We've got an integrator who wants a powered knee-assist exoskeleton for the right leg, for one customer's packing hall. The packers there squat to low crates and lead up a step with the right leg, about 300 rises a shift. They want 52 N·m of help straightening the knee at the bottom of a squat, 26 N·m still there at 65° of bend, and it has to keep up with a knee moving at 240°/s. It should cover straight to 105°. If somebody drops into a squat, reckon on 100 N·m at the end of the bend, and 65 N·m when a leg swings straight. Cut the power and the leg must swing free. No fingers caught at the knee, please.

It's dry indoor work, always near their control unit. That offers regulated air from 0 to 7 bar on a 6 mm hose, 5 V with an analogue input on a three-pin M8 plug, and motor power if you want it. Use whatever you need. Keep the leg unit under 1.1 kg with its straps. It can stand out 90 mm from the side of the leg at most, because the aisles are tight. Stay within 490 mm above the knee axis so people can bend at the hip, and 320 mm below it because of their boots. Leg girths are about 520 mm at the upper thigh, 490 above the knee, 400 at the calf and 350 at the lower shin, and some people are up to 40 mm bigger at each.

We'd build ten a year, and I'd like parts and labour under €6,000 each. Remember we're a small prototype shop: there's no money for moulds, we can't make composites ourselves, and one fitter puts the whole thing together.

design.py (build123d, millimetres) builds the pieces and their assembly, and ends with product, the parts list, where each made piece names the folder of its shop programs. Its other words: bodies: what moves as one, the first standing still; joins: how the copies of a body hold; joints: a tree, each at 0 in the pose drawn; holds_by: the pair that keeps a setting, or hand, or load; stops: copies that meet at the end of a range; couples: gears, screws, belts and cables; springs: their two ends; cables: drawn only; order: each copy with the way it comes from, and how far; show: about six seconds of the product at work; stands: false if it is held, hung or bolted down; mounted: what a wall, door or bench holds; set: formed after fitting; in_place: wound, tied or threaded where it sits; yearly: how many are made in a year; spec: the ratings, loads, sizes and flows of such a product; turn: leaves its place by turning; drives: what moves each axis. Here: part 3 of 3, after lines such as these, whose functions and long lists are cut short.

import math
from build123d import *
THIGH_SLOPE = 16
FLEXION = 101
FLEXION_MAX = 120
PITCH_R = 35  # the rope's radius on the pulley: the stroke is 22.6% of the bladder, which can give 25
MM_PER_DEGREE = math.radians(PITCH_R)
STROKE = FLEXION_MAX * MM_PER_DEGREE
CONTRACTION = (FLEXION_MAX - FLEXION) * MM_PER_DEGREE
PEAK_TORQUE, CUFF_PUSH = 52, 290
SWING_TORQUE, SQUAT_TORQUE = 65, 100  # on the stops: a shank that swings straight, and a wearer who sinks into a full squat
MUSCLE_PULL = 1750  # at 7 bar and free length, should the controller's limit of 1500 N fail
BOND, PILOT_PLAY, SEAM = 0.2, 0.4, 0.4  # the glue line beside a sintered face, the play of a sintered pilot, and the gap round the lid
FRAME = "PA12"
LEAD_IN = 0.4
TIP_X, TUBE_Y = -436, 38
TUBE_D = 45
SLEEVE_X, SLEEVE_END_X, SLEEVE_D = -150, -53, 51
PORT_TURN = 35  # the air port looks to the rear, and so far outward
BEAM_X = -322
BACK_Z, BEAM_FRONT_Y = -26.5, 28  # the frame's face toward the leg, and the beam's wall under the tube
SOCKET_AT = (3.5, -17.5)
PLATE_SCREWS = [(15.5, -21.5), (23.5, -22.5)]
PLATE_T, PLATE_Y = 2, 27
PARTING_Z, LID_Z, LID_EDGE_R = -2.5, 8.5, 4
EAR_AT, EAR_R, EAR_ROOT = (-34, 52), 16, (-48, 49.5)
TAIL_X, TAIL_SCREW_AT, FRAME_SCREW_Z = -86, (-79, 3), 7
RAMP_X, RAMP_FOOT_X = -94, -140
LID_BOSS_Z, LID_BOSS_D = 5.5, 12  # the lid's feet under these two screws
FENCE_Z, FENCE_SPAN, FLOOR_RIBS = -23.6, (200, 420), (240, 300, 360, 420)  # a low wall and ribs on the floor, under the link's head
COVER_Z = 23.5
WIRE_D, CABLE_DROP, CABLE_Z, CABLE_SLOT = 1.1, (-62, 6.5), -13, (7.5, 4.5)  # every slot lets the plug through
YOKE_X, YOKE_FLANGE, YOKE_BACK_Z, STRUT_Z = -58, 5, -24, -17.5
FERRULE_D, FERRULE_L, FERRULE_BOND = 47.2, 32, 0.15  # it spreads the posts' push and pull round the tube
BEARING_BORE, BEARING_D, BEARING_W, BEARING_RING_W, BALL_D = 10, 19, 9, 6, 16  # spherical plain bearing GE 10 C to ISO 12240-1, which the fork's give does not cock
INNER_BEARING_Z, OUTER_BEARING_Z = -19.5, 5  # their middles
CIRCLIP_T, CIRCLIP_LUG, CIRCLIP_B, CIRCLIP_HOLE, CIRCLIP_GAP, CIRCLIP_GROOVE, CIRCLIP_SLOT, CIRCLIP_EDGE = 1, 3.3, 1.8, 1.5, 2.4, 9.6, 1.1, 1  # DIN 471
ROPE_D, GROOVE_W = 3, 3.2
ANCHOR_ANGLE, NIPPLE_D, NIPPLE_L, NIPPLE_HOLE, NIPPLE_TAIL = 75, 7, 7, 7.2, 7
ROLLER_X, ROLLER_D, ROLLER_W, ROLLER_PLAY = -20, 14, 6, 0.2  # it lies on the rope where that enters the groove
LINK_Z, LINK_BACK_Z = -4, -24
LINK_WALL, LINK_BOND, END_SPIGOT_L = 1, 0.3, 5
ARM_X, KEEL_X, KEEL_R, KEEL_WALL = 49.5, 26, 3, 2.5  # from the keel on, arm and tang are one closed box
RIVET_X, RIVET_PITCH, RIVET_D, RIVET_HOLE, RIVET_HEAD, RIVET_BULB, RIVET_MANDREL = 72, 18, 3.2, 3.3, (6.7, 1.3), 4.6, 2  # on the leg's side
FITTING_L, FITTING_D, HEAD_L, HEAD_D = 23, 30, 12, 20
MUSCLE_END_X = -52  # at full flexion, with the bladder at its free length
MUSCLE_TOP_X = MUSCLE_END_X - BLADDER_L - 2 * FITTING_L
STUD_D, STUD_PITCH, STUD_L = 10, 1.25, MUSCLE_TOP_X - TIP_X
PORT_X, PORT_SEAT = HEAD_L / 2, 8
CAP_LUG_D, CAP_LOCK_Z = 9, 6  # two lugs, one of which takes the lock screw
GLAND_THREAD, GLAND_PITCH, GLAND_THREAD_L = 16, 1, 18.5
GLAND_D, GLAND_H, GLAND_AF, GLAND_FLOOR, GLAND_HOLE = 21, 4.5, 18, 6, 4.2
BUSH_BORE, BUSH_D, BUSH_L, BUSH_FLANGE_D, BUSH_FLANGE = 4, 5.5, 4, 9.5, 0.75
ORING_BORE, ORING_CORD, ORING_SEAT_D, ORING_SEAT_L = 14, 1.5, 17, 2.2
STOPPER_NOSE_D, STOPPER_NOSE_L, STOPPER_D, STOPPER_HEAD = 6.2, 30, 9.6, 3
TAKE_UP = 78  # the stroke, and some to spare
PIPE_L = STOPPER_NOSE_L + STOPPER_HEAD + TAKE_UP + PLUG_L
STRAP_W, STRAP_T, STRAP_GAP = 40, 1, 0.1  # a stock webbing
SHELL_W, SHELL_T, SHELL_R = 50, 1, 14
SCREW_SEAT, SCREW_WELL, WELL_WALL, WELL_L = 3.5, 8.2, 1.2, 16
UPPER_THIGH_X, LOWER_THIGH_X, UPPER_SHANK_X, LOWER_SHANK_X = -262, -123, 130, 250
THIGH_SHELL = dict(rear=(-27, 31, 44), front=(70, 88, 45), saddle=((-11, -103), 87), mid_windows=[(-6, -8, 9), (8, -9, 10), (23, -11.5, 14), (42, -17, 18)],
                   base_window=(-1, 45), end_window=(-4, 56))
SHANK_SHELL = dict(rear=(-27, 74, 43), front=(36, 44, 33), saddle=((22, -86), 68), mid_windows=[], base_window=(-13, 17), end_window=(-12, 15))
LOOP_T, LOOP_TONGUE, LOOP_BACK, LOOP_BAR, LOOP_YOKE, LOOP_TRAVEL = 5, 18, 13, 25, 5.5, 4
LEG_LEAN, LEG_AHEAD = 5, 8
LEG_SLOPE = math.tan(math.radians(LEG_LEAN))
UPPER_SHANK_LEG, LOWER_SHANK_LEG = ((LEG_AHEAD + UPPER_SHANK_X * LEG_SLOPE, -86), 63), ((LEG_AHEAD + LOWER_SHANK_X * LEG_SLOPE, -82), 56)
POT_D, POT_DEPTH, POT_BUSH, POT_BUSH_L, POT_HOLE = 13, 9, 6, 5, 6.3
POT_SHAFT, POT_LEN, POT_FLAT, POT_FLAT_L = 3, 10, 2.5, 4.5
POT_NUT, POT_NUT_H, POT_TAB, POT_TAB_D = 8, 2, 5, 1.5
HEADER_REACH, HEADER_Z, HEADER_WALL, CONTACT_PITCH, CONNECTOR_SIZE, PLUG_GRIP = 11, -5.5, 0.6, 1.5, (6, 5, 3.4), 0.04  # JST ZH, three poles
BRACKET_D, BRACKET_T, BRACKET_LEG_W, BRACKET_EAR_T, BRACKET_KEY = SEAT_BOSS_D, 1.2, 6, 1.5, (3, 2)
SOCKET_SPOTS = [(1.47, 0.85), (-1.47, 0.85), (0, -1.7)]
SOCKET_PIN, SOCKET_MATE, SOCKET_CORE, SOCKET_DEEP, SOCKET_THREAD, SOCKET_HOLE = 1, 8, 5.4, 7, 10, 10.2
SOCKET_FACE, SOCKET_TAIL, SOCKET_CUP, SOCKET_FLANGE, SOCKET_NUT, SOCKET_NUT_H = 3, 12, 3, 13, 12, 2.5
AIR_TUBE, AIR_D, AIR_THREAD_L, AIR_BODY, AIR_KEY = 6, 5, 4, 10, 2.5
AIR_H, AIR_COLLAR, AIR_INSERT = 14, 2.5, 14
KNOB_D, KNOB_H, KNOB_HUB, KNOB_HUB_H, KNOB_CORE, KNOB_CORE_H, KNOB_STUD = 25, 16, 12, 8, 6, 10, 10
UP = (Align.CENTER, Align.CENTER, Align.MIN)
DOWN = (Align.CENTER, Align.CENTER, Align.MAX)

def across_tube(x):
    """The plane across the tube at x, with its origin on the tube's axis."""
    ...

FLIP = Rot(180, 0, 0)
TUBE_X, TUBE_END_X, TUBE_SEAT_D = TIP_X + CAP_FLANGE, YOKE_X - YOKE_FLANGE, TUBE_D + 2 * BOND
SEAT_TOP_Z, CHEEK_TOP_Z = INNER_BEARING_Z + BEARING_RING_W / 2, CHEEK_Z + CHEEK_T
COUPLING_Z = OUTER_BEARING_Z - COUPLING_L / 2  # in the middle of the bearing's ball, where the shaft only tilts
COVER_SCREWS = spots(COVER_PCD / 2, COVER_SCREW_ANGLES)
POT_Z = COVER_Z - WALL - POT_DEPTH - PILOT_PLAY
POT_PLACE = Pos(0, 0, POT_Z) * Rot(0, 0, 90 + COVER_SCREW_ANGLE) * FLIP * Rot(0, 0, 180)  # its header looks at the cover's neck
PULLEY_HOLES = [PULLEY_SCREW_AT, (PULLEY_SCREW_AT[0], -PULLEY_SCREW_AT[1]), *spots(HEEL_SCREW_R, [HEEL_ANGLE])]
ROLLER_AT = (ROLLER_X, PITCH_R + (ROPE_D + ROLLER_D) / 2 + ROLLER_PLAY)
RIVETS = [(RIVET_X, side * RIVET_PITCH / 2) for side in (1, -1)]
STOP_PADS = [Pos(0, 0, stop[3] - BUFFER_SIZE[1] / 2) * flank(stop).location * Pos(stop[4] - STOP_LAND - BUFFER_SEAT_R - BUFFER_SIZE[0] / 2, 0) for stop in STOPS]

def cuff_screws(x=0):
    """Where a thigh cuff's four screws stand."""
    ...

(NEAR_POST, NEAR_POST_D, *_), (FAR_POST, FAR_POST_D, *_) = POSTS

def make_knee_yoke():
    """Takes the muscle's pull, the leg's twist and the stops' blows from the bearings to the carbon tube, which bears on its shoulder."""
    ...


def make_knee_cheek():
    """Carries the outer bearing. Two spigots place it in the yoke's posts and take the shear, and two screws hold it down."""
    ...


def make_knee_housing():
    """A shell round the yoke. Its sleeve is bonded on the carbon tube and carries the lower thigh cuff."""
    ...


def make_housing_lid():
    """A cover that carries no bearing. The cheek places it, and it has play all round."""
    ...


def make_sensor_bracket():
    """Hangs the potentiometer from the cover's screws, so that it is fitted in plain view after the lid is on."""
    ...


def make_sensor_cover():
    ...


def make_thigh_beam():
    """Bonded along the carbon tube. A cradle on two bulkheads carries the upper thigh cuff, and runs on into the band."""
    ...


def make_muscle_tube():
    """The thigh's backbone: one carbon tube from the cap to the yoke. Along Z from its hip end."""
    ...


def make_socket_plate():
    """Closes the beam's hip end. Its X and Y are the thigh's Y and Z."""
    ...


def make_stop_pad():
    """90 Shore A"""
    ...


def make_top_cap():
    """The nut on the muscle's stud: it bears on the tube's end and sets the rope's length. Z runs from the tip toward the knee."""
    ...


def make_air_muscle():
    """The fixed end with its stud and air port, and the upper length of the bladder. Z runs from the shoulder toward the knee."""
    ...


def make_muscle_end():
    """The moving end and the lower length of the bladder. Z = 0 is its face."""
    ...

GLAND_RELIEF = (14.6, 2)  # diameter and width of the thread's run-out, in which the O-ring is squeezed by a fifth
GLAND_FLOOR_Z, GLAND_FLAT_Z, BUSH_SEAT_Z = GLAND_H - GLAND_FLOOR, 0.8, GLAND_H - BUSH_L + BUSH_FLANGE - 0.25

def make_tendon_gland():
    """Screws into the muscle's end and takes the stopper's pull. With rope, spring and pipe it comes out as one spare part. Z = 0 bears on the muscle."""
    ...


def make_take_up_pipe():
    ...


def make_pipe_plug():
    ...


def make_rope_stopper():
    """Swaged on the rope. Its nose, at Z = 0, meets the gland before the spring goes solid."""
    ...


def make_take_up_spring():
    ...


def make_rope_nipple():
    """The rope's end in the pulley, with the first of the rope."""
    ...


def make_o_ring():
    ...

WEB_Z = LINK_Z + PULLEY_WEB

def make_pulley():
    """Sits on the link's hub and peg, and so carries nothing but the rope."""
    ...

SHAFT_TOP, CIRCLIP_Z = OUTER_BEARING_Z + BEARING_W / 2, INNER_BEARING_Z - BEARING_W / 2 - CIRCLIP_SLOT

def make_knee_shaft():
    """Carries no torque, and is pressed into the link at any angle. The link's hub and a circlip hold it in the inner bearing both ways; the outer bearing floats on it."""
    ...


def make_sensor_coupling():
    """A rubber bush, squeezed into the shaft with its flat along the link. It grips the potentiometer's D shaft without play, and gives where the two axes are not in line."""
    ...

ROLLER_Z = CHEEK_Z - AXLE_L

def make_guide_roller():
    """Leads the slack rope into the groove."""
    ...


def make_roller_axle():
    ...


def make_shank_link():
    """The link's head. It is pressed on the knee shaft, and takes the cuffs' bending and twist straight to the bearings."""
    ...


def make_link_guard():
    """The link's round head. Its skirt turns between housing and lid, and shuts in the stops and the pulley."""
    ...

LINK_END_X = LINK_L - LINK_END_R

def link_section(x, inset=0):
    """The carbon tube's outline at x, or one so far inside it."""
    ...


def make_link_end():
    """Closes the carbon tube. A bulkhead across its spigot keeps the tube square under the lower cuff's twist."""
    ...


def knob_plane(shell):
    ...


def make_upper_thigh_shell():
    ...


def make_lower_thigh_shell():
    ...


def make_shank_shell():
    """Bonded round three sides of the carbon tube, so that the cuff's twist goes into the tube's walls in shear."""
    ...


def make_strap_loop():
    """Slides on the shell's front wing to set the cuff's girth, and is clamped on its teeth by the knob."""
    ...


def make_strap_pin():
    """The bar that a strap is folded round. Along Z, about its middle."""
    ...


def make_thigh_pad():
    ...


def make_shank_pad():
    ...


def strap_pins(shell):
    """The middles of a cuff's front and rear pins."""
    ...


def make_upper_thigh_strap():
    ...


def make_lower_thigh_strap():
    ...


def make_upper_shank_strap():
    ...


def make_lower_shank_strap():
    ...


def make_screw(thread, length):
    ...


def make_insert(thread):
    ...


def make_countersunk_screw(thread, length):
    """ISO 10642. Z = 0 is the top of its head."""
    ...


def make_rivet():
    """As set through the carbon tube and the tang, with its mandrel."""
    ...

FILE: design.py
def make_circlip():
    inner, across = CIRCLIP_GROOVE / 2, CIRCLIP_GAP / 2 + CIRCLIP_HOLE
    with BuildPart() as clip:
        with BuildSketch():
            with Locations((0, 0.2 * CIRCLIP_B)):  # the ring thins toward its lugs
                Circle(inner + 0.8 * CIRCLIP_B)
            Rectangle(2 * (across + CIRCLIP_HOLE), BEARING_BORE, align=(Align.CENTER, Align.MAX))
            Circle(inner + CIRCLIP_LUG, mode=Mode.INTERSECT)
            Circle(inner, mode=Mode.SUBTRACT)
            Rectangle(CIRCLIP_GAP, BEARING_BORE, align=(Align.CENTER, Align.MAX), mode=Mode.SUBTRACT)
            with Locations((0, -inner - CIRCLIP_LUG / 3)), GridLocations(2 * across, 1, 2, 1):
                Circle(CIRCLIP_HOLE / 2, mode=Mode.SUBTRACT)
        extrude(amount=CIRCLIP_T)
    return clip.part


def make_shank_tube():
    with BuildPart() as tube:
        extrude(link_section(ARM_X), amount=LINK_END_X - ARM_X)
        extrude(link_section(ARM_X, LINK_WALL), amount=LINK_END_X - ARM_X, mode=Mode.SUBTRACT)
        chamfer(tube.faces().sort_by(Axis.X)[0].inner_wires()[0].edges(), LEAD_IN)
        with Locations(*[(x, y, LINK_BACK_Z) for x, y in RIVETS]):
            Cylinder(RIVET_HOLE / 2, 2 * LINK_WALL, mode=Mode.SUBTRACT)
    return tube.part


def make_rope_bush():
    with BuildPart() as bush:
        with Locations((0, 0, BUSH_FLANGE)):
            Cylinder(BUSH_D / 2, BUSH_L, align=DOWN)
        chamfer(bush.edges().sort_by(Axis.Z)[0], 0.3)
        Cylinder(BUSH_FLANGE_D / 2, BUSH_FLANGE, align=UP)
        Hole(BUSH_BORE / 2)
    return bush.part


def make_inner_ring():
    """The bearing's ball, about its middle."""
    with BuildPart() as inner:
        Sphere(BALL_D / 2)
        Cylinder(BALL_D, BEARING_W, mode=Mode.INTERSECT)
        Cylinder(BEARING_BORE / 2, BEARING_W, mode=Mode.SUBTRACT)
    return inner.part


def make_outer_ring():
    """With its PTFE lining."""
    with BuildPart() as outer:
        Cylinder(BEARING_D / 2, BEARING_RING_W)
        chamfer(outer.edges().filter_by(GeomType.CIRCLE), 0.3)
        Sphere(BALL_D / 2 + 0.02, mode=Mode.SUBTRACT)
    return outer.part


def make_pot_body():
    """Z = 0 is its mounting face, and its shaft runs along Z."""
    width, length, height = CONNECTOR_SIZE
    with BuildPart() as body:
        Cylinder(POT_D / 2, POT_DEPTH, align=DOWN)
        fillet(body.edges().sort_by(Axis.Z)[0], 0.8)
        Cylinder(POT_BUSH / 2, POT_BUSH_L, align=UP)
        chamfer(body.edges().sort_by(Axis.Z)[-1], 0.3)
        with Locations((POT_TAB, 0, 0)):
            Cylinder(POT_TAB_D / 2, 1, align=UP)
        with Locations((0, HEADER_REACH, HEADER_Z)):  # the keyed header
            Box(width + 2 * HEADER_WALL, HEADER_REACH, height + 2 * HEADER_WALL, align=(Align.CENTER, Align.MAX, Align.CENTER))
            add(Pos(0, 1 - length) * make_sensor_plug(PLUG_GRIP), mode=Mode.SUBTRACT)
        with Locations((0, 0, -1.5)):
            Cylinder(POT_SHAFT / 2 + 0.03, POT_BUSH_L + 2, align=UP, mode=Mode.SUBTRACT)
    return body.part


def make_pot_shaft():
    with BuildPart() as shaft:
        with Locations((0, 0, POT_LEN)):
            Cylinder(POT_SHAFT / 2, POT_LEN + 1.4, align=DOWN)
        chamfer(shaft.edges().sort_by(Axis.Z)[-1], 0.6)
        with Locations((0, POT_FLAT - POT_SHAFT / 2, POT_LEN)):
            Box(POT_SHAFT, POT_SHAFT, POT_FLAT_L, align=(Align.CENTER, Align.MIN, Align.MAX), mode=Mode.SUBTRACT)
    return shaft.part


def make_pot_nut():
    with BuildPart() as nut:
        with BuildSketch(Plane.XY.offset(BRACKET_T)):
            RegularPolygon(POT_NUT / 2, 6, major_radius=False)
            Circle(POT_BUSH / 2 + 0.03, mode=Mode.SUBTRACT)
        extrude(amount=POT_NUT_H)
    return nut.part


def make_sensor_plug(less=0):
    """Crimped on the lead's three wires, which leave along Y. A rib keys it."""
    width, length, height = CONNECTOR_SIZE
    with BuildPart() as plug:
        Box(width - less, length, height - 0.4, align=(Align.CENTER, Align.MIN, Align.CENTER))
        Box(1, length, height / 2, align=(Align.CENTER, Align.MIN, Align.MAX))
    return plug.part


def make_socket_shell():
    with BuildPart() as shell:
        Cylinder(SOCKET_THREAD / 2, SOCKET_TAIL, align=DOWN)
        Cylinder(SOCKET_FLANGE / 2, SOCKET_FACE, align=UP)
        chamfer(shell.faces().sort_by(Axis.Z)[-1].edges(), 0.4)
        Cylinder(SOCKET_MATE / 2, 3 * SOCKET_TAIL, mode=Mode.SUBTRACT)
    return shell.part


def make_socket_insert():
    with BuildPart() as insert:
        with Locations((0, 0, -SOCKET_TAIL)):
            Cylinder(SOCKET_MATE / 2 + 0.02, SOCKET_TAIL + SOCKET_FACE - SOCKET_DEEP, align=UP)
            Cylinder(SOCKET_CORE / 2, SOCKET_TAIL + SOCKET_FACE - 0.5, align=UP)
        with Locations((0, SOCKET_CORE / 2, SOCKET_FACE)):  # keyway
            Box(0.9, 0.7, 2 * SOCKET_DEEP, mode=Mode.SUBTRACT)
        with Locations(*SOCKET_SPOTS):
            Cylinder(SOCKET_PIN / 2 + 0.23, 3 * SOCKET_TAIL, mode=Mode.SUBTRACT)
    return insert.part


def make_socket_contacts():
    with BuildPart() as contacts:
        with BuildSketch(Plane.XY.offset(-SOCKET_TAIL - SOCKET_CUP)):
            with Locations(*SOCKET_SPOTS):
                Circle(SOCKET_PIN / 2 + 0.2)
        extrude(amount=SOCKET_TAIL + SOCKET_CUP + SOCKET_FACE - 0.8)
        for z, depth in ((SOCKET_FACE - 0.8, -SOCKET_DEEP), (-SOCKET_TAIL - SOCKET_CUP, SOCKET_CUP - 0.8)):  # for the plug's pins, and for the solder
            with BuildSketch(Plane.XY.offset(z)):
                with Locations(*SOCKET_SPOTS):
                    Circle(SOCKET_PIN / 2 + 0.02)
            extrude(amount=depth, mode=Mode.SUBTRACT)
    return contacts.part


def make_socket_nut():
    with BuildPart() as nut:
        with BuildSketch(Plane.XY.offset(-PLATE_T)):
            RegularPolygon(SOCKET_NUT / 2, 6, major_radius=False)
            Circle(SOCKET_THREAD / 2 + 0.04, mode=Mode.SUBTRACT)
        extrude(amount=-SOCKET_NUT_H)
    return nut.part


def make_air_fitting():
    with BuildPart() as body:
        Cylinder(AIR_BODY / 2, AIR_H, align=UP)
        chamfer(body.faces().sort_by(Axis.Z)[-1].edges(), 0.4)
        Cylinder(AIR_D / 2, AIR_THREAD_L, align=DOWN)
        chamfer(body.faces().sort_by(Axis.Z)[0].edges(), 0.5)
        with BuildSketch():  # the passage is the key's socket
            RegularPolygon(AIR_KEY / 2, 6, major_radius=False)
        extrude(amount=AIR_H, both=True, mode=Mode.SUBTRACT)
        with Locations((0, 0, AIR_H)):
            Cylinder(AIR_TUBE / 2 + 0.1, AIR_INSERT - AIR_COLLAR, align=DOWN, mode=Mode.SUBTRACT)  # the hose stops here
            Cylinder(AIR_TUBE / 2 + 1, 6, align=DOWN, mode=Mode.SUBTRACT)
    return body.part


def make_air_collar():
    with BuildPart() as collar:
        with Locations((0, 0, AIR_H + AIR_COLLAR)):
            Cylinder(AIR_TUBE / 2 + 0.95, 4.5 + AIR_COLLAR, align=DOWN)
            Cylinder(AIR_BODY / 2 - 0.3, AIR_COLLAR - 1.1, align=DOWN)
        chamfer(collar.faces().sort_by(Axis.Z)[-1].edges(), 0.3)
        Cylinder(AIR_TUBE / 2 + 0.1, 3 * AIR_H, mode=Mode.SUBTRACT)
    return collar.part


def make_star_knob():
    with BuildPart() as knob:
        with BuildSketch(Plane.XY.offset(KNOB_HUB_H)) as star:
            Circle(KNOB_D / 2)
            with PolarLocations(KNOB_D * 0.56, 7):
                Circle(KNOB_D * 0.15, mode=Mode.SUBTRACT)
            fillet(star.vertices(), KNOB_D * 0.06)
        extrude(amount=KNOB_H - KNOB_HUB_H)
        with Locations((0, 0, KNOB_H - KNOB_D * 0.9)):
            Sphere(KNOB_D * 0.9, mode=Mode.INTERSECT)
        fillet(knob.faces().sort_by(Axis.Z)[-1].edges(), KNOB_D * 0.03)
        Cylinder(KNOB_HUB / 2, KNOB_HUB_H, align=UP)
        Cylinder(KNOB_CORE / 2, KNOB_CORE_H, align=UP, mode=Mode.SUBTRACT)
    return knob.part


def make_knob_stud():
    with BuildPart() as stud:
        Cylinder(KNOB_CORE / 2, KNOB_CORE_H, align=UP)
        Cylinder(2.5, KNOB_STUD, align=DOWN)
        chamfer(stud.edges().sort_by(Axis.Z)[0], 0.5)
    return stud.part


# ---------------------------------------------------------------- places

SHANK_SLOPE = math.radians(THIGH_SLOPE + FLEXION)
KNEE_HEIGHT = (LOWER_SHANK_X + STRAP_W / 2) * math.sin(SHANK_SLOPE) - (LOWER_SHANK_LEG[0][0] + LOWER_SHANK_LEG[1] + 1.5 * STRAP_T + STRAP_GAP) * math.cos(SHANK_SLOPE)
THIGH = Pos(0, 0, KNEE_HEIGHT) * Plane.XZ.location * Rot(0, 0, -THIGH_SLOPE)
SHANK = THIGH * Rot(0, 0, -FLEXION)
along_tube = lambda x: THIGH * across_tube(x).location
MUSCLE_TOP, MUSCLE_END = along_tube(MUSCLE_TOP_X) * Rot(0, 0, -PORT_TURN), along_tube(MUSCLE_END_X - CONTRACTION)
AIR_PORT = MUSCLE_TOP * Pos(-PORT_SEAT, 0, PORT_X) * Rot(0, -90, 0)
CAP_LOCK = along_tube(TIP_X) * Pos(0, -TUBE_D / 2, CAP_LOCK_Z) * Rot(90, 0, 0)
GLAND = MUSCLE_END
STOPPER = GLAND * Pos(0, 0, GLAND_FLOOR_Z)
PIPE = STOPPER * Pos(0, 0, -PIPE_L)
O_RING = GLAND * Pos(0, 0, -GLAND_RELIEF[1] / 2)
NIPPLE = SHANK * Rot(0, 0, ANCHOR_ANGLE) * Pos(PITCH_R, 0, 0)
POT = THIGH * POT_PLACE
SENSOR_PLUG = POT * Pos(0, HEADER_REACH + 1 - CONNECTOR_SIZE[1], HEADER_Z)
on_plate = lambda y, z: THIGH * Pos(BEAM_X, y, z) * Rot(0, -90, 0)
SOCKET = on_plate(*SOCKET_AT) * Pos(0, 0, PLATE_T)
CUFFS = [(THIGH * Pos(UPPER_THIGH_X, 0, BACK_Z), THIGH_SHELL), (THIGH * Pos(LOWER_THIGH_X, 0, BACK_Z), THIGH_SHELL),
         (SHANK * Pos(UPPER_SHANK_X, 0, LINK_BACK_Z), SHANK_SHELL), (SHANK * Pos(LOWER_SHANK_X, 0, LINK_BACK_Z), SHANK_SHELL)]
KNOBS = [place * knob_plane(shell).location for place, shell in CUFFS]
STRAP_PINS = [place * Pos(middle) * Rot(0, 90, 0) for place, shell in CUFFS for middle in strap_pins(shell)]
CUFF_SCREWS = [place * Pos(x, y) * FLIP for place, _ in CUFFS[:2] for x, y in cuff_screws()]
BEARINGS = [Pos(0, 0, INNER_BEARING_Z), Pos(0, 0, OUTER_BEARING_Z)]
ROLLER = THIGH * Pos(*ROLLER_AT, ROLLER_Z)

if __name__ == "__main__":
    insert_m3, insert_m4, insert_m5 = make_insert(3), make_insert(4), make_insert(5)
    screw_m3, pulley_screw, cover_screw, screw_m4, frame_screw = make_screw(3, 6), make_screw(3, 8), make_screw(3, 20), make_screw(4, 8), make_screw(5, 8)
    inner_ring, outer_ring, stop_pad, rivet = make_inner_ring(), make_outer_ring(), make_stop_pad(), make_rivet()
    shank_shell, thigh_pad, shank_pad, loop, strap_pin = make_shank_shell(), make_thigh_pad(), make_shank_pad(), make_strap_loop(), make_strap_pin()
    knob, knob_stud = make_star_knob(), make_knob_stud()
    assembly = Compound(children=[
        THIGH * make_knee_housing(),  # Knee housing-1
        THIGH * make_knee_yoke(),  # Knee yoke-1
        THIGH * make_knee_cheek(),  # Knee cheek-1
        THIGH * make_housing_lid(),  # Housing lid-1
        THIGH * make_sensor_cover(),  # Sensor cover-1
        THIGH * make_thigh_beam(),  # Thigh beam-1
        along_tube(TUBE_X) * make_muscle_tube(),  # Muscle tube-1
        along_tube(TIP_X) * make_top_cap(),  # Top cap-1
        MUSCLE_TOP * make_air_muscle(),  # Air muscle-1
        AIR_PORT * make_air_fitting(),  # Air fitting-1
        AIR_PORT * make_air_collar(),  # Air fitting collar-1
        MUSCLE_END * make_muscle_end(),  # Air muscle end-1
        O_RING * make_o_ring(),  # O-ring-1
        GLAND * make_tendon_gland(),  # Tendon gland-1
        GLAND * Pos(0, 0, GLAND_H) * make_rope_bush(),  # Rope bush-1
        PIPE * make_take_up_pipe(),  # Take-up pipe-1
        PIPE * make_pipe_plug(),  # Pipe plug-1
        STOPPER * make_rope_stopper(),  # Rope stopper-1
        STOPPER * Pos(0, 0, -STOPPER_NOSE_L) * make_take_up_spring(),  # Take-up spring-1
        NIPPLE * make_rope_nipple(),  # Rope nipple-1
        SHANK * make_shank_link(),  # Shank link-1
        SHANK * make_link_guard(),  # Link guard-1
        SHANK * make_shank_tube(),  # Shank tube-1
        SHANK * make_link_end(),  # Link end-1
        SHANK * make_pulley(),  # Pulley-1
        SHANK * make_knee_shaft(),  # Knee shaft-1
        SHANK * Pos(0, 0, CIRCLIP_Z) * make_circlip(),  # Circlip-1
        *[SHANK * Pos(x, y, LINK_BACK_Z) * FLIP * rivet for x, y in RIVETS],  # Rivet
        SHANK * Pos(0, 0, COUPLING_Z) * make_sensor_coupling(),  # Sensor coupling-1
        *[SHANK * place * inner_ring for place in BEARINGS],  # Bearing inner ring
        *[THIGH * place * outer_ring for place in BEARINGS],  # Bearing outer ring
        *[THIGH * place * stop_pad for place in STOP_PADS],  # Stop pad
        ROLLER * make_roller_axle(),  # Roller axle-1
        ROLLER * make_guide_roller(),  # Guide roller-1
        THIGH * make_sensor_bracket(),  # Sensor bracket-1
        POT * make_pot_body(),  # Potentiometer-1
        POT * make_pot_nut(),  # Potentiometer nut-1
        SHANK * Pos(0, 0, POT_Z) * FLIP * make_pot_shaft(),  # Potentiometer shaft-1
        SENSOR_PLUG * make_sensor_plug(),  # Sensor plug-1
        THIGH * Plane.YZ.offset(BEAM_X - PLATE_T).location * make_socket_plate(),  # Socket plate-1
        SOCKET * make_socket_shell(),  # Socket shell-1
        SOCKET * make_socket_insert(),  # Socket insert-1
        SOCKET * make_socket_contacts(),  # Socket contacts-1
        SOCKET * make_socket_nut(),  # Socket nut-1
        CUFFS[0][0] * make_upper_thigh_shell(),  # Upper thigh shell-1
        CUFFS[1][0] * make_lower_thigh_shell(),  # Lower thigh shell-1
        *[place * shank_shell for place, _ in CUFFS[2:]],  # Shank shell
        *[place * thigh_pad for place, _ in CUFFS[:2]],  # Thigh pad
        *[place * shank_pad for place, _ in CUFFS[2:]],  # Shank pad
        CUFFS[0][0] * make_upper_thigh_strap(),  # Upper thigh strap-1
        CUFFS[1][0] * make_lower_thigh_strap(),  # Lower thigh strap-1
        CUFFS[2][0] * make_upper_shank_strap(),  # Upper shank strap-1
        CUFFS[3][0] * make_lower_shank_strap(),  # Lower shank strap-1
        *[place * loop for place in KNOBS],  # Strap loop
        *[place * strap_pin for place in STRAP_PINS],  # Strap pin
        *[place * Pos(0, 0, LOOP_T) * knob for place in KNOBS],  # Star knob
        *[place * Pos(0, 0, LOOP_T) * knob_stud for place in KNOBS],  # Knob stud
        *[place * insert_m5 for place in KNOBS],  # Insert M5
        THIGH * Pos(*TAIL_SCREW_AT, LID_BOSS_Z) * insert_m5,  # Insert M5-5
        *[place * insert_m4 for place in CUFF_SCREWS],  # Insert M4
        *[on_plate(y, z) * insert_m3 for y, z in PLATE_SCREWS],  # Insert M3
        *[place * Pos(0, 0, SCREW_SEAT) * screw_m4 for place in CUFF_SCREWS],  # Screw M4
        *[SHANK * Pos(x, y, WEB_Z) * pulley_screw for x, y in PULLEY_HOLES],  # Pulley screw
        *[THIGH * Pos(x, y, COVER_Z) * cover_screw for x, y in COVER_SCREWS],  # Cover screw
        *[on_plate(y, z) * Pos(0, 0, PLATE_T) * screw_m3 for y, z in PLATE_SCREWS],  # Screw M3
        CAP_LOCK * screw_m3,  # Screw M3-3
        THIGH * Pos(*NEAR_POST, CHEEK_TOP_Z) * make_countersunk_screw(4, 12),  # Cheek screw M4-1
        THIGH * Pos(*FAR_POST, CHEEK_TOP_Z) * make_countersunk_screw(3, 10),  # Cheek screw M3-1
        *[THIGH * Pos(x, y, FRAME_SCREW_Z) * frame_screw for x, y in (EAR_AT, TAIL_SCREW_AT)],  # Frame screw
    ])


def at(place, x=0, y=0, z=0):
    return list((place * Pos(x, y, z)).position)


def way(place, x=0, y=0, z=0):
    return list((place * Pos(x, y, z)).position - place.position)


def copies(name, *numbers):
    return [f"{name}-{n}" for n in numbers]


def made(name, material, finish):
    return {name: {"folder": name.lower().replace(" ", "_").replace("-", "_"), "material": material, "finish": finish}}


def thread(male, d, pitch, z0, z1):
    return {"male": male, "d": d, "pitch": pitch, "from": [0, 0, z0], "to": [0, 0, z1]}


DARK, BLACK = "#41423f plastic", "#232324 plastic"
MUSCLE = "fluidic muscle, pneumatic actuator, 20 mm bore, 324 mm, 1500 N at 6 bar, made to order, rated 8 bar, proof 12 bar"
POTENTIOMETER = "precision potentiometer 13 mm, conductive plastic, 10k linear, endless, 10 million turns, D shaft 3, M6, JST ZH header"
CONNECTOR = "circular connector M8 A, 3 pins, panel, front mount, 60 V, 3 A"
PUSH_IN = "push-in pneumatic fitting M5, 6 mm tube, straight, round body with inside hex, 10 bar"
BEARING = "spherical plain bearing GE 10 C, 10 x 19 x 9, PTFE lined, 8.6 kN"
STAR_KNOB = "star knob 25, M5x10 stud, DIN 6336"
SHELLS = ["Upper thigh shell-1", "Lower thigh shell-1", "Shank shell-1", "Shank shell-2"]
STRAPS = ["Upper thigh strap-1", "Lower thigh strap-1", "Upper shank strap-1", "Lower shank strap-1"]
PADS = ["Thigh pad-1", "Thigh pad-2", "Shank pad-1", "Shank pad-2"]
PULLEY_FASTENERS = copies("Pulley screw", 1, 2, 3)
INSERTS = {"Knee housing-1": ["Insert M5-5", *copies("Insert M4", *range(5, 9))], "Thigh beam-1": [*copies("Insert M4", *range(1, 5)), *copies("Insert M3", 1, 2)],
           **{shell: [f"Insert M5-{k + 1}"] for k, shell in enumerate(SHELLS)}}
SHIN_X = (UPPER_SHANK_X + LOWER_SHANK_X) / 2  # the leg pushes at its own middle, beside the link
OUTWARD, INWARD, HIPWARD, KNEEWARD = way(THIGH, z=1), way(THIGH, z=-1), way(THIGH, x=-1), way(THIGH, x=1)


def put(names, side, travel):
    return {"put": names if isinstance(names, list) else [names], "from": side, "travel": travel}


def cuff_steps(k):
    """A cuff is built aside, screwed to the thigh beam or the knee housing or bonded to the shank tube, and then given its pad."""
    normal, along, n = way(KNOBS[k], z=1), way(KNOBS[k], x=1), k + 1
    screws = [put(copies("Screw M4", *range(4 * n - 3, 4 * n + 1)), INWARD, 45)] if k < 2 else []
    return [{"group": f"cuff {n}", "steps": [{"put": [SHELLS[k]]}, put(f"Insert M5-{n}", normal, 15), put(f"Strap loop-{n}", normal, 20),
                                             put([f"Star knob-{n}", f"Knob stud-{n}"], normal, 25), put(copies("Strap pin", 2 * n - 1, 2 * n), along, SHELL_W + 5)]},
            put(f"@cuff {n}", INWARD, 70), *screws, put(PADS[k], INWARD, 60)]


def wire(k):
    """From the potentiometer's plug, through a slack bend under the cover, down into the beam and to a contact of the socket."""
    beside, (x, y) = (1 - k) * (WIRE_D + 0.1), CABLE_DROP
    level, beam_z = POT_Z - HEADER_Z, CABLE_Z - 1
    run = [((-33, y + 5, level), HIPWARD), ((x + 7, y, level), HIPWARD), ((x, y, LID_Z), INWARD), ((x, y, beam_z + 6), INWARD), ((x - 6, y + 1, beam_z), HIPWARD),
           ((TAIL_X + 2, y - 2, beam_z), HIPWARD), *[((along, *SOCKET_AT), HIPWARD) for along in (RAMP_X - 6, SLEEVE_X, BEAM_X + 35)]]
    return {"d": WIRE_D, "finish": "black rubber", "through": [
        ["thigh", at(SENSOR_PLUG, (k - 1) * CONTACT_PITCH, CONNECTOR_SIZE[1]), way(SENSOR_PLUG, y=1)],
        *[["thigh", at(THIGH, along, across + beside, z), heading] for (along, across, z), heading in run],
        ["thigh", at(SOCKET, *SOCKET_SPOTS[(1, 2, 0)[k]], -SOCKET_TAIL - SOCKET_CUP), HIPWARD]]}


product = {
    "name": "Pneumatic knee-assist exoskeleton, right leg",
    "yearly": 10,
    "pieces": {
        **made("Knee housing", FRAME, DARK), **made("Housing lid", FRAME, DARK), **made("Sensor cover", FRAME, DARK),
        **made("Thigh beam", FRAME, DARK), **made("Link guard", FRAME, DARK), **made("Link end", FRAME, DARK),
        **made("Sensor bracket", FRAME, DARK), **made("Shank link", "aluminium 7075-T6", "dark grey anodised aluminium"),
        **made("Upper thigh shell", FRAME, BLACK), **made("Lower thigh shell", FRAME, BLACK), **made("Shank shell", FRAME, BLACK),
        **made("Strap loop", FRAME, BLACK), **made("Strap pin", "aluminium 7075-T6", "black anodised aluminium"), **made("Sensor coupling", "rubber NBR", "black rubber"),
        **made("Top cap", "aluminium 7075-T6", "black anodised aluminium"), **made("Socket plate", "aluminium 5052-H32", "black anodised aluminium"),
        **made("Pulley", "aluminium 7075-T6", "dark grey anodised aluminium"), **made("Knee shaft", "aluminium 7075-T6", "aluminium"),
        **made("Knee yoke", "aluminium 7075-T6", "dark grey anodised aluminium"), **made("Knee cheek", "aluminium 7075-T6", "dark grey anodised aluminium"),
        **made("Tendon gland", "aluminium 7075-T6", "aluminium"),
        **made("Take-up pipe", "aluminium 6061-T6", "dark grey anodised aluminium"), **made("Pipe plug", "aluminium 6061-T6", "aluminium"),
        **made("Rope stopper", "stainless steel 304", "stainless steel"), **made("Take-up spring", "stainless steel 304", "stainless steel"),
        **made("Roller axle", "stainless steel 303", "stainless steel"), **made("Guide roller", "acetal (POM)", "black plastic"),
        **made("Stop pad", "rubber NBR", "black rubber"), **made("Thigh pad", "foam", "black foam"), **made("Shank pad", "foam", "black foam"),
        **made("Upper thigh strap", "fabric", "black fabric"), **made("Lower thigh strap", "fabric", "black fabric"),
        **made("Upper shank strap", "fabric", "black fabric"), **made("Lower shank strap", "fabric", "black fabric"),
        "Air muscle": {"bought": MUSCLE, "material": "aluminium", "finish": "black rubber", "grams": 127,
                       "threads": [thread(True, STUD_D, STUD_PITCH, 0, -STUD_L), {"male": False, "d": AIR_D, "pitch": 0.8, "from": [-PORT_SEAT, 0, PORT_X], "to": [-2, 0, PORT_X]}]},
        "Air muscle end": {"bought": MUSCLE, "material": "aluminium", "finish": "black rubber", "grams": 100, "threads": [thread(False, GLAND_THREAD, GLAND_PITCH, -ORING_SEAT_L, -GLAND_THREAD_L - 1.5)]},
        "O-ring": {"bought": "ORING 14x1.5", "material": "rubber NBR"},
        "Air fitting": {"bought": PUSH_IN, "material": "brass", "finish": "nickel", "grams": 5.7, "threads": [thread(True, AIR_D, 0.8, 0, -AIR_THREAD_L)]},
        "Air fitting collar": {"bought": PUSH_IN, "material": "pom", "finish": "black plastic", "grams": 0.22},
        "Rope nipple": {"bought": "barrel nipple 7 x 7, swaged on 3 mm stainless wire rope 7 x 19", "material": "stainless steel", "finish": "stainless steel", "grams": 2},
        "Bearing inner ring": {"bought": BEARING, "material": "bearing steel", "finish": "chrome", "grams": 7.1},

        "Bearing outer ring": {"bought": BEARING, "material": "steel", "finish": "bright steel", "grams": 4.3},
        "Circlip": {"bought": "shaft circlip DIN 471 10 x 1, groove 9.6 x 1.1", "material": "spring steel", "finish": "blackened spring steel", "grams": 0.43},
        "Rope bush": {"bought": "flanged plain bush 4 x 5.5 x 4, flange 9.5, plastic", "material": "filled pa6 with solid lubricant", "finish": "dark grey plastic", "grams": 0.12},
        "Shank tube": {"bought": "carbon-fibre rectangular tube 40 x 20 x 1, with 45 degree plies, cut to length and drilled", "material": "carbon fibre", "finish": DARK, "grams": 39},
        "Muscle tube": {"bought": "carbon-fibre round tube 45 x 43.8, butted to 45 x 43 at one end, roll-wrapped, half its plies lengthwise and half at 45 degrees, cut to length and slotted",
                        "material": "carbon fibre", "finish": DARK, "grams": 53},
        "Rivet": {"bought": "stainless blind rivet 3.2 x 6, dome, grip 0.5 to 3", "material": "stainless steel", "finish": "stainless steel", "grams": 0.62, "set": True},
        "Potentiometer": {"bought": POTENTIOMETER, "material": "aluminium", "finish": "aluminium", "grams": 3.5, "threads": [thread(True, POT_BUSH, 0.75, 1, POT_BUSH_L)]},
        "Potentiometer shaft": {"bought": POTENTIOMETER, "material": "stainless steel", "finish": "stainless steel", "grams": 0.6},
        "Potentiometer nut": {"bought": POTENTIOMETER, "material": "nickel brass", "finish": "nickel", "grams": 0.45, "threads": [thread(False, POT_BUSH, 0.75, BRACKET_T, BRACKET_T + POT_NUT_H)]},
        "Sensor plug": {"bought": "JST ZH crimp plug, 3 poles, 1.5 mm pitch", "material": "pa66", "finish": "white plastic", "grams": 0.12},
        "Socket shell": {"bought": CONNECTOR, "material": "brass, nickel plated", "finish": "nickel", "grams": 5,
                         "threads": [thread(True, SOCKET_THREAD, 0.75, -SOCKET_TAIL, 0), thread(False, SOCKET_MATE, 1, SOCKET_FACE - SOCKET_DEEP, SOCKET_FACE)]},
        "Socket insert": {"bought": CONNECTOR, "material": "pa66", "finish": "black plastic", "grams": 0.7},
        "Socket contacts": {"bought": CONNECTOR, "material": "brass, gold plated", "finish": "gold", "grams": 0.45},
        "Socket nut": {"bought": CONNECTOR, "material": "brass, nickel plated", "finish": "nickel", "grams": 1, "threads": [thread(False, SOCKET_THREAD, 0.75, -PLATE_T - SOCKET_NUT_H, -PLATE_T)]},
        "Star knob": {"bought": STAR_KNOB, "material": "pa6, glass-filled", "finish": "black plastic", "grams": 4.5},
        "Knob stud": {"bought": STAR_KNOB, "material": "zinc steel", "finish": "zinc steel", "grams": 3.3, "threads": [thread(True, 5, 0.8, 0, -KNOB_STUD)]},
        "Insert M3": {"bought": "INSERT M3x4"}, "Insert M4": {"bought": "INSERT M4x6"}, "Insert M5": {"bought": "INSERT M5x6"},
        "Pulley screw": {"bought": "ISO7380 M3x8", "finish": "stainless steel"},
        "Screw M3": {"bought": "ISO7380 M3x6", "finish": "stainless steel"}, "Cover screw": {"bought": "ISO7380 M3x20", "finish": "stainless steel"},
        "Cheek screw M4": {"bought": "ISO10642 M4x12", "finish": "stainless steel"}, "Cheek screw M3": {"bought": "ISO10642 M3x10", "finish": "stainless steel"},
        "Screw M4": {"bought": "ISO7380 M4x8", "finish": "stainless steel"}, "Frame screw": {"bought": "ISO7380 M5x8", "finish": "stainless steel"},
    },
    "bodies": {
        "thigh": ["Knee housing-1"],
        "shank": ["Shank link-1", "Link guard-1", "Shank tube-1", "Link end-1", "Pulley-1", "Knee shaft-1", "Circlip-1", "Rivet-1", "Rivet-2", "Sensor coupling-1", "Potentiometer shaft-1",
                  "Rope nipple-1", *copies("Bearing inner ring", 1, 2), *SHELLS[2:], *STRAPS[2:], *PADS[2:], *copies("Strap pin", *range(5, 9)), *PULLEY_FASTENERS,
                  *[name for piece in ("Strap loop", "Star knob", "Knob stud", "Insert M5") for name in copies(piece, 3, 4)]],
        "muscle end": ["Air muscle end-1", "O-ring-1", "Tendon gland-1", "Rope bush-1", "Take-up pipe-1", "Pipe plug-1", "Take-up spring-1"],
        "stopper": ["Rope stopper-1"],
        "roller": ["Guide roller-1"],
        "release collar": ["Air fitting collar-1"],
    },
    # Every screw and the gland go in with thread locker.
    "joins": [
        ["Muscle tube-1", "Knee yoke-1", "glue"],  # toughened epoxy; a glass ply or the anodising keeps carbon and aluminium apart in every bond
        ["Muscle tube-1", "Knee housing-1", "glue"], ["Muscle tube-1", "Thigh beam-1", "glue"], ["Thigh beam-1", "Knee housing-1", "glue"], ["Knee yoke-1", "Knee housing-1", "glue"],
        ["Bearing outer ring-1", "Knee yoke-1", "press"], ["Bearing outer ring-2", "Knee cheek-1", "press"], ["Roller axle-1", "Knee cheek-1", "press"],
        *[[pad_, "Knee yoke-1", "glue"] for pad_ in copies("Stop pad", 1, 2)],
        ["Take-up pipe-1", "Tendon gland-1", "glue"], ["Pipe plug-1", "Take-up pipe-1", "glue"],  # these two also seal
        ["Rope bush-1", "Tendon gland-1", "press"],
        ["Knee shaft-1", "Shank link-1", "press"], ["Circlip-1", "Knee shaft-1", "snap"],
        ["Shank tube-1", "Shank link-1", "glue"], ["Link end-1", "Shank tube-1", "glue"], ["Link guard-1", "Shank link-1", "glue"],
        *[[shell, "Shank tube-1", "glue"] for shell in SHELLS[2:]],
        ["Sensor coupling-1", "Knee shaft-1", "press"], ["Potentiometer shaft-1", "Sensor coupling-1", "press"],  # the knee uses the middle of the track's 340 degrees
        ["Sensor plug-1", "Potentiometer-1", "press"],
        *[[f"Strap pin-{2 * k + side}", host, "glue"] for k, shell in enumerate(SHELLS) for side, host in ((1, f"Strap loop-{k + 1}"), (2, shell))],
        *[[insert, host, "press"] for host, inserts in INSERTS.items() for insert in inserts],  # knurled and melted in
        *[[pad_, shell, "glue"] for pad_, shell in zip(PADS, SHELLS)],  # by stuck-on hook-and-loop patches, so that they peel off the screws
        *[[strap_, f"Strap pin-{2 * k + 2}", "tie"] for k, strap_ in enumerate(STRAPS)],  # wound round the shell's pin and sewn to itself
        *[[strap_, f"Strap pin-{2 * k + 1}", "tie"] for k, strap_ in enumerate(STRAPS)],  # wound round the loop's pin and closed by hook and loop
        ["Socket insert-1", "Socket shell-1", "press"],
    ],
    "joints": [
        {"name": "knee", "type": "hinge", "on": "thigh", "moves": "shank", "at": at(THIGH), "axis": OUTWARD, "range": [FLEXION - FLEXION_MAX, FLEXION]},
        {"name": "muscle", "type": "slide", "on": "thigh", "moves": "muscle end", "at": at(MUSCLE_END), "axis": HIPWARD, "range": [-CONTRACTION, STROKE - CONTRACTION]},
        {"name": "take-up", "type": "slide", "on": "muscle end", "moves": "stopper", "at": at(STOPPER), "axis": HIPWARD, "range": [0, TAKE_UP], "holds_by": "load"},
        {"name": "roller", "type": "hinge", "on": "thigh", "moves": "roller", "at": at(ROLLER), "axis": OUTWARD},
        {"name": "hose release", "type": "slide", "on": "thigh", "moves": "release collar", "at": at(AIR_PORT, z=AIR_H), "axis": way(AIR_PORT, z=-1), "range": [0, 1], "holds_by": "hand"},
    ],
    # The link meets a rubber pad at each end of the range. The pad takes about 40 N m, four times what the muscle gives with the knee straight, before the yoke's metal bears.
    "stops": [
        {"joint": "knee", "at": FLEXION, "between": ["Shank link-1", "Stop pad-1"]},
        {"joint": "knee", "at": FLEXION - FLEXION_MAX, "between": ["Shank link-1", "Stop pad-2"]},
        {"joint": "take-up", "at": 0, "between": ["Rope stopper-1", "Tendon gland-1"]},
        {"joint": "take-up", "at": TAKE_UP, "between": ["Rope stopper-1", "Pipe plug-1"]},
    ],
    # The rope ties the two only while the muscle pulls. Vented, the muscle stays long and the take-up draws in the rope
    "couples": [{"follows": "muscle", "drive": "knee", "ratio": MM_PER_DEGREE, "cable": True}],
    "springs": [{"copy": "Take-up spring-1", "from": ["stopper", at(STOPPER, z=-STOPPER_NOSE_L)], "to": ["muscle end", at(STOPPER)]}],
    # 1500 N on the 35 mm pulley gives the peak torque in a deep bend. It falls to the rated one near 55 degrees, and to about 10 N m with the knee straight.
    # The muscle only extends the knee, and the wearer bends it
    "drives": [{"joint": "knee", "by": ["Air muscle-1", "Air muscle end-1"], "rated": PEAK_TORQUE / 2, "peak": PEAK_TORQUE, "speed": 240, "brake": False}],
    # Supplies, both from the control unit that stands apart:
    #   air, 0 to 0.7 MPa, 60 l/min on average and 220 during a stroke: proportional valve, dump valve, relief valve, 6 mm hose, push-in fitting, muscle.
    #     Beyond 105 degrees of flexion the controller asks for 0.6 MPa at most, which keeps the pull to 1500 N. The relief valve, on the muscle's side of the others,
    #     opens at 0.75 MPa if the wearer sits on a filled muscle. The stop button, or a loss of power or of the sensor's signal, drops the dump valve, which vents it.
    #   5 V, 0.5 mA: M8 socket, its three leads through beam and cover, keyed plug, potentiometer. Pin 1 is 5 V, pin 3 ground, pin 4 the wiper, to an analogue input read at 50 Hz.
    "cables": [
        # The rope is swaged into the stopper, threaded through spring, gland and bush, swaged into the nipple and proof-loaded before the pipe goes on.
        {"d": ROPE_D, "finish": "stainless steel", "through": [
            ["stopper", at(STOPPER, z=-STOPPER_NOSE_L), KNEEWARD], ["muscle end", at(GLAND, z=GLAND_H), KNEEWARD],
            ["thigh", at(THIGH, ROLLER_X, PITCH_R), KNEEWARD], ["thigh", at(THIGH, 0, PITCH_R), KNEEWARD],
            *[["shank", at(SHANK * Rot(0, 0, angle), PITCH_R), way(SHANK * Rot(0, 0, angle), y=-1)] for angle in range(ANCHOR_ANGLE + 90, ANCHOR_ANGLE, -30)],
            ["shank", at(NIPPLE, y=NIPPLE_TAIL), way(NIPPLE, y=-1)]]},
        *[wire(k) for k in range(3)],
    ],
    "order": [
        {"put": ["Knee housing-1"]},
        put("Insert M5-5", OUTWARD, 30), put(copies("Insert M4", *range(5, 9)), INWARD, 15),
        {"group": "yoke", "steps": [{"put": ["Knee yoke-1"]}, put(["Bearing inner ring-1", "Bearing outer ring-1"], OUTWARD, 20), put(copies("Stop pad", 1, 2), OUTWARD, 20)]},
        {"put": ["@yoke"], "path": [way(THIGH, z=FENCE_Z + BOND - YOKE_BACK_Z), way(THIGH, x=FERRULE_L + YOKE_FLANGE + 1), way(THIGH, z=55)]},  # it slides in over the floor's fence
        put("Muscle tube-1", HIPWARD, 100),
        {"group": "beam", "steps": [{"put": ["Thigh beam-1"]}, put(copies("Insert M4", *range(1, 5)), INWARD, 15), put(copies("Insert M3", 1, 2), HIPWARD, 15)]},
        put("@beam", HIPWARD, 300),
        {"group": "shank", "steps": [
            {"put": ["Shank link-1"]}, put("Knee shaft-1", OUTWARD, 35), put("Sensor coupling-1", OUTWARD, 15),
            put("Link guard-1", OUTWARD, 35), put("Pulley-1", OUTWARD, 20), put(PULLEY_FASTENERS, OUTWARD, 20),
            put("Shank tube-1", way(SHANK, x=1), 45), put(copies("Rivet", 1, 2), INWARD, 15), put("Link end-1", way(SHANK, x=1), 15)]},
        put("@shank", OUTWARD, 60), put("Circlip-1", INWARD, 15),
        {"group": "muscle", "steps": [
            {"put": ["Air muscle-1", "Air muscle end-1"]}, put(["Air fitting-1", "Air fitting collar-1"], way(AIR_PORT, z=1), 30),
            {"group": "take-up", "steps": [{"put": ["Tendon gland-1"]}, put("Rope bush-1", KNEEWARD, 10), put("O-ring-1", HIPWARD, 25), put("Take-up spring-1", HIPWARD, 25),
                                           put("Rope stopper-1", HIPWARD, 35), put("Take-up pipe-1", HIPWARD, 40), put("Pipe plug-1", HIPWARD, 10)]},
            put("@take-up", KNEEWARD, PIPE_L + 10), put("Top cap-1", HIPWARD, 15)]},
        put("@muscle", HIPWARD, 400),
        {**put("Rope nipple-1", OUTWARD, 30), "turn": {"at": at(NIPPLE), "axis": INWARD, "angle": 90}},
        put("Screw M3-3", INWARD, 15),  # once the cap is turned so that the rope is just taut at full flexion
        {"group": "cheek", "steps": [{"put": ["Knee cheek-1"]}, put(["Bearing inner ring-2", "Bearing outer ring-2"], INWARD, 20),
                                     {"group": "roller", "steps": [{"put": ["Roller axle-1"]}, put("Guide roller-1", OUTWARD, 15)]}, put("@roller", INWARD, 15)]},
        put("@cheek", OUTWARD, 35), put(["Cheek screw M4-1", "Cheek screw M3-1"], OUTWARD, 35),
        put("Housing lid-1", OUTWARD, 45), put(copies("Frame screw", 1, 2), OUTWARD, 30),
        {"group": "sensor", "steps": [{"put": ["Sensor bracket-1"]}, put(["Potentiometer-1", "Potentiometer shaft-1"], OUTWARD, 35), put("Potentiometer nut-1", INWARD, 25)]},
        put("@sensor", OUTWARD, 40),
        {"group": "socket", "steps": [{"put": ["Socket plate-1"]}, put(["Socket shell-1", "Socket insert-1", "Socket contacts-1"], HIPWARD, 20), put("Socket nut-1", KNEEWARD, 20)]},
        put("@socket", HIPWARD, 130), put(copies("Screw M3", 1, 2), HIPWARD, 15),
        {"put": ["Sensor plug-1"], "path": [way(SENSOR_PLUG, y=15), way(THIGH, z=20)]},  # drawn through the beam on its leads
        put("Sensor cover-1", OUTWARD, 30), put(copies("Cover screw", 1, 2, 3), OUTWARD, 25),
        *[step for k in range(4) for step in cuff_steps(k)],
        *[{"put": [strap_], "in_place": "threaded"} for strap_ in STRAPS],
    ],
    "show": [{"move": {"knee": FLEXION - FLEXION_MAX}, "seconds": 0.8}, {"move": {"knee": FLEXION}, "seconds": 1.6}, {"move": {"knee": FLEXION - 70}, "seconds": 1.2},
             {"move": {"knee": FLEXION}, "seconds": 1}, {"move": {"knee": 0}, "seconds": 1.4}],
    "stands": False,
    "mounted": SHELLS[:2],  # the wearer's thigh holds these
    "spec": {"grams": 810, "volts": 5,
             "loads": [{"joint": "knee", "newton_metres": PEAK_TORQUE}, {"joint": "knee", "newton_metres": SWING_TORQUE}, {"joint": "knee", "newton_metres": -SQUAT_TORQUE},
                       {"in": "Air muscle-1", "bar": 8},
                       {"on": "Top cap-1", "newtons": MUSCLE_PULL, "way": KNEEWARD, "at": at(MUSCLE_TOP)},
                       {"on": "Shank tube-1", "newtons": CUFF_PUSH, "way": way(SHANK, y=-1), "at": at(SHANK, SHIN_X, LEG_AHEAD + SHIN_X * LEG_SLOPE, LINK_BACK_Z + UPPER_SHANK_LEG[0][1])},
                       {"on": "Shank shell-1", "newtons": CUFF_PUSH, "way": way(SHANK, y=-1), "at": at(CUFFS[2][0], 0, *UPPER_SHANK_LEG[0])}],
             "flows": [{"of": "air", "bar": 7, "in": at(AIR_PORT, z=AIR_H - 8), "out": at(MUSCLE_TOP, z=FITTING_L + 10), "bore": 2}]},
}
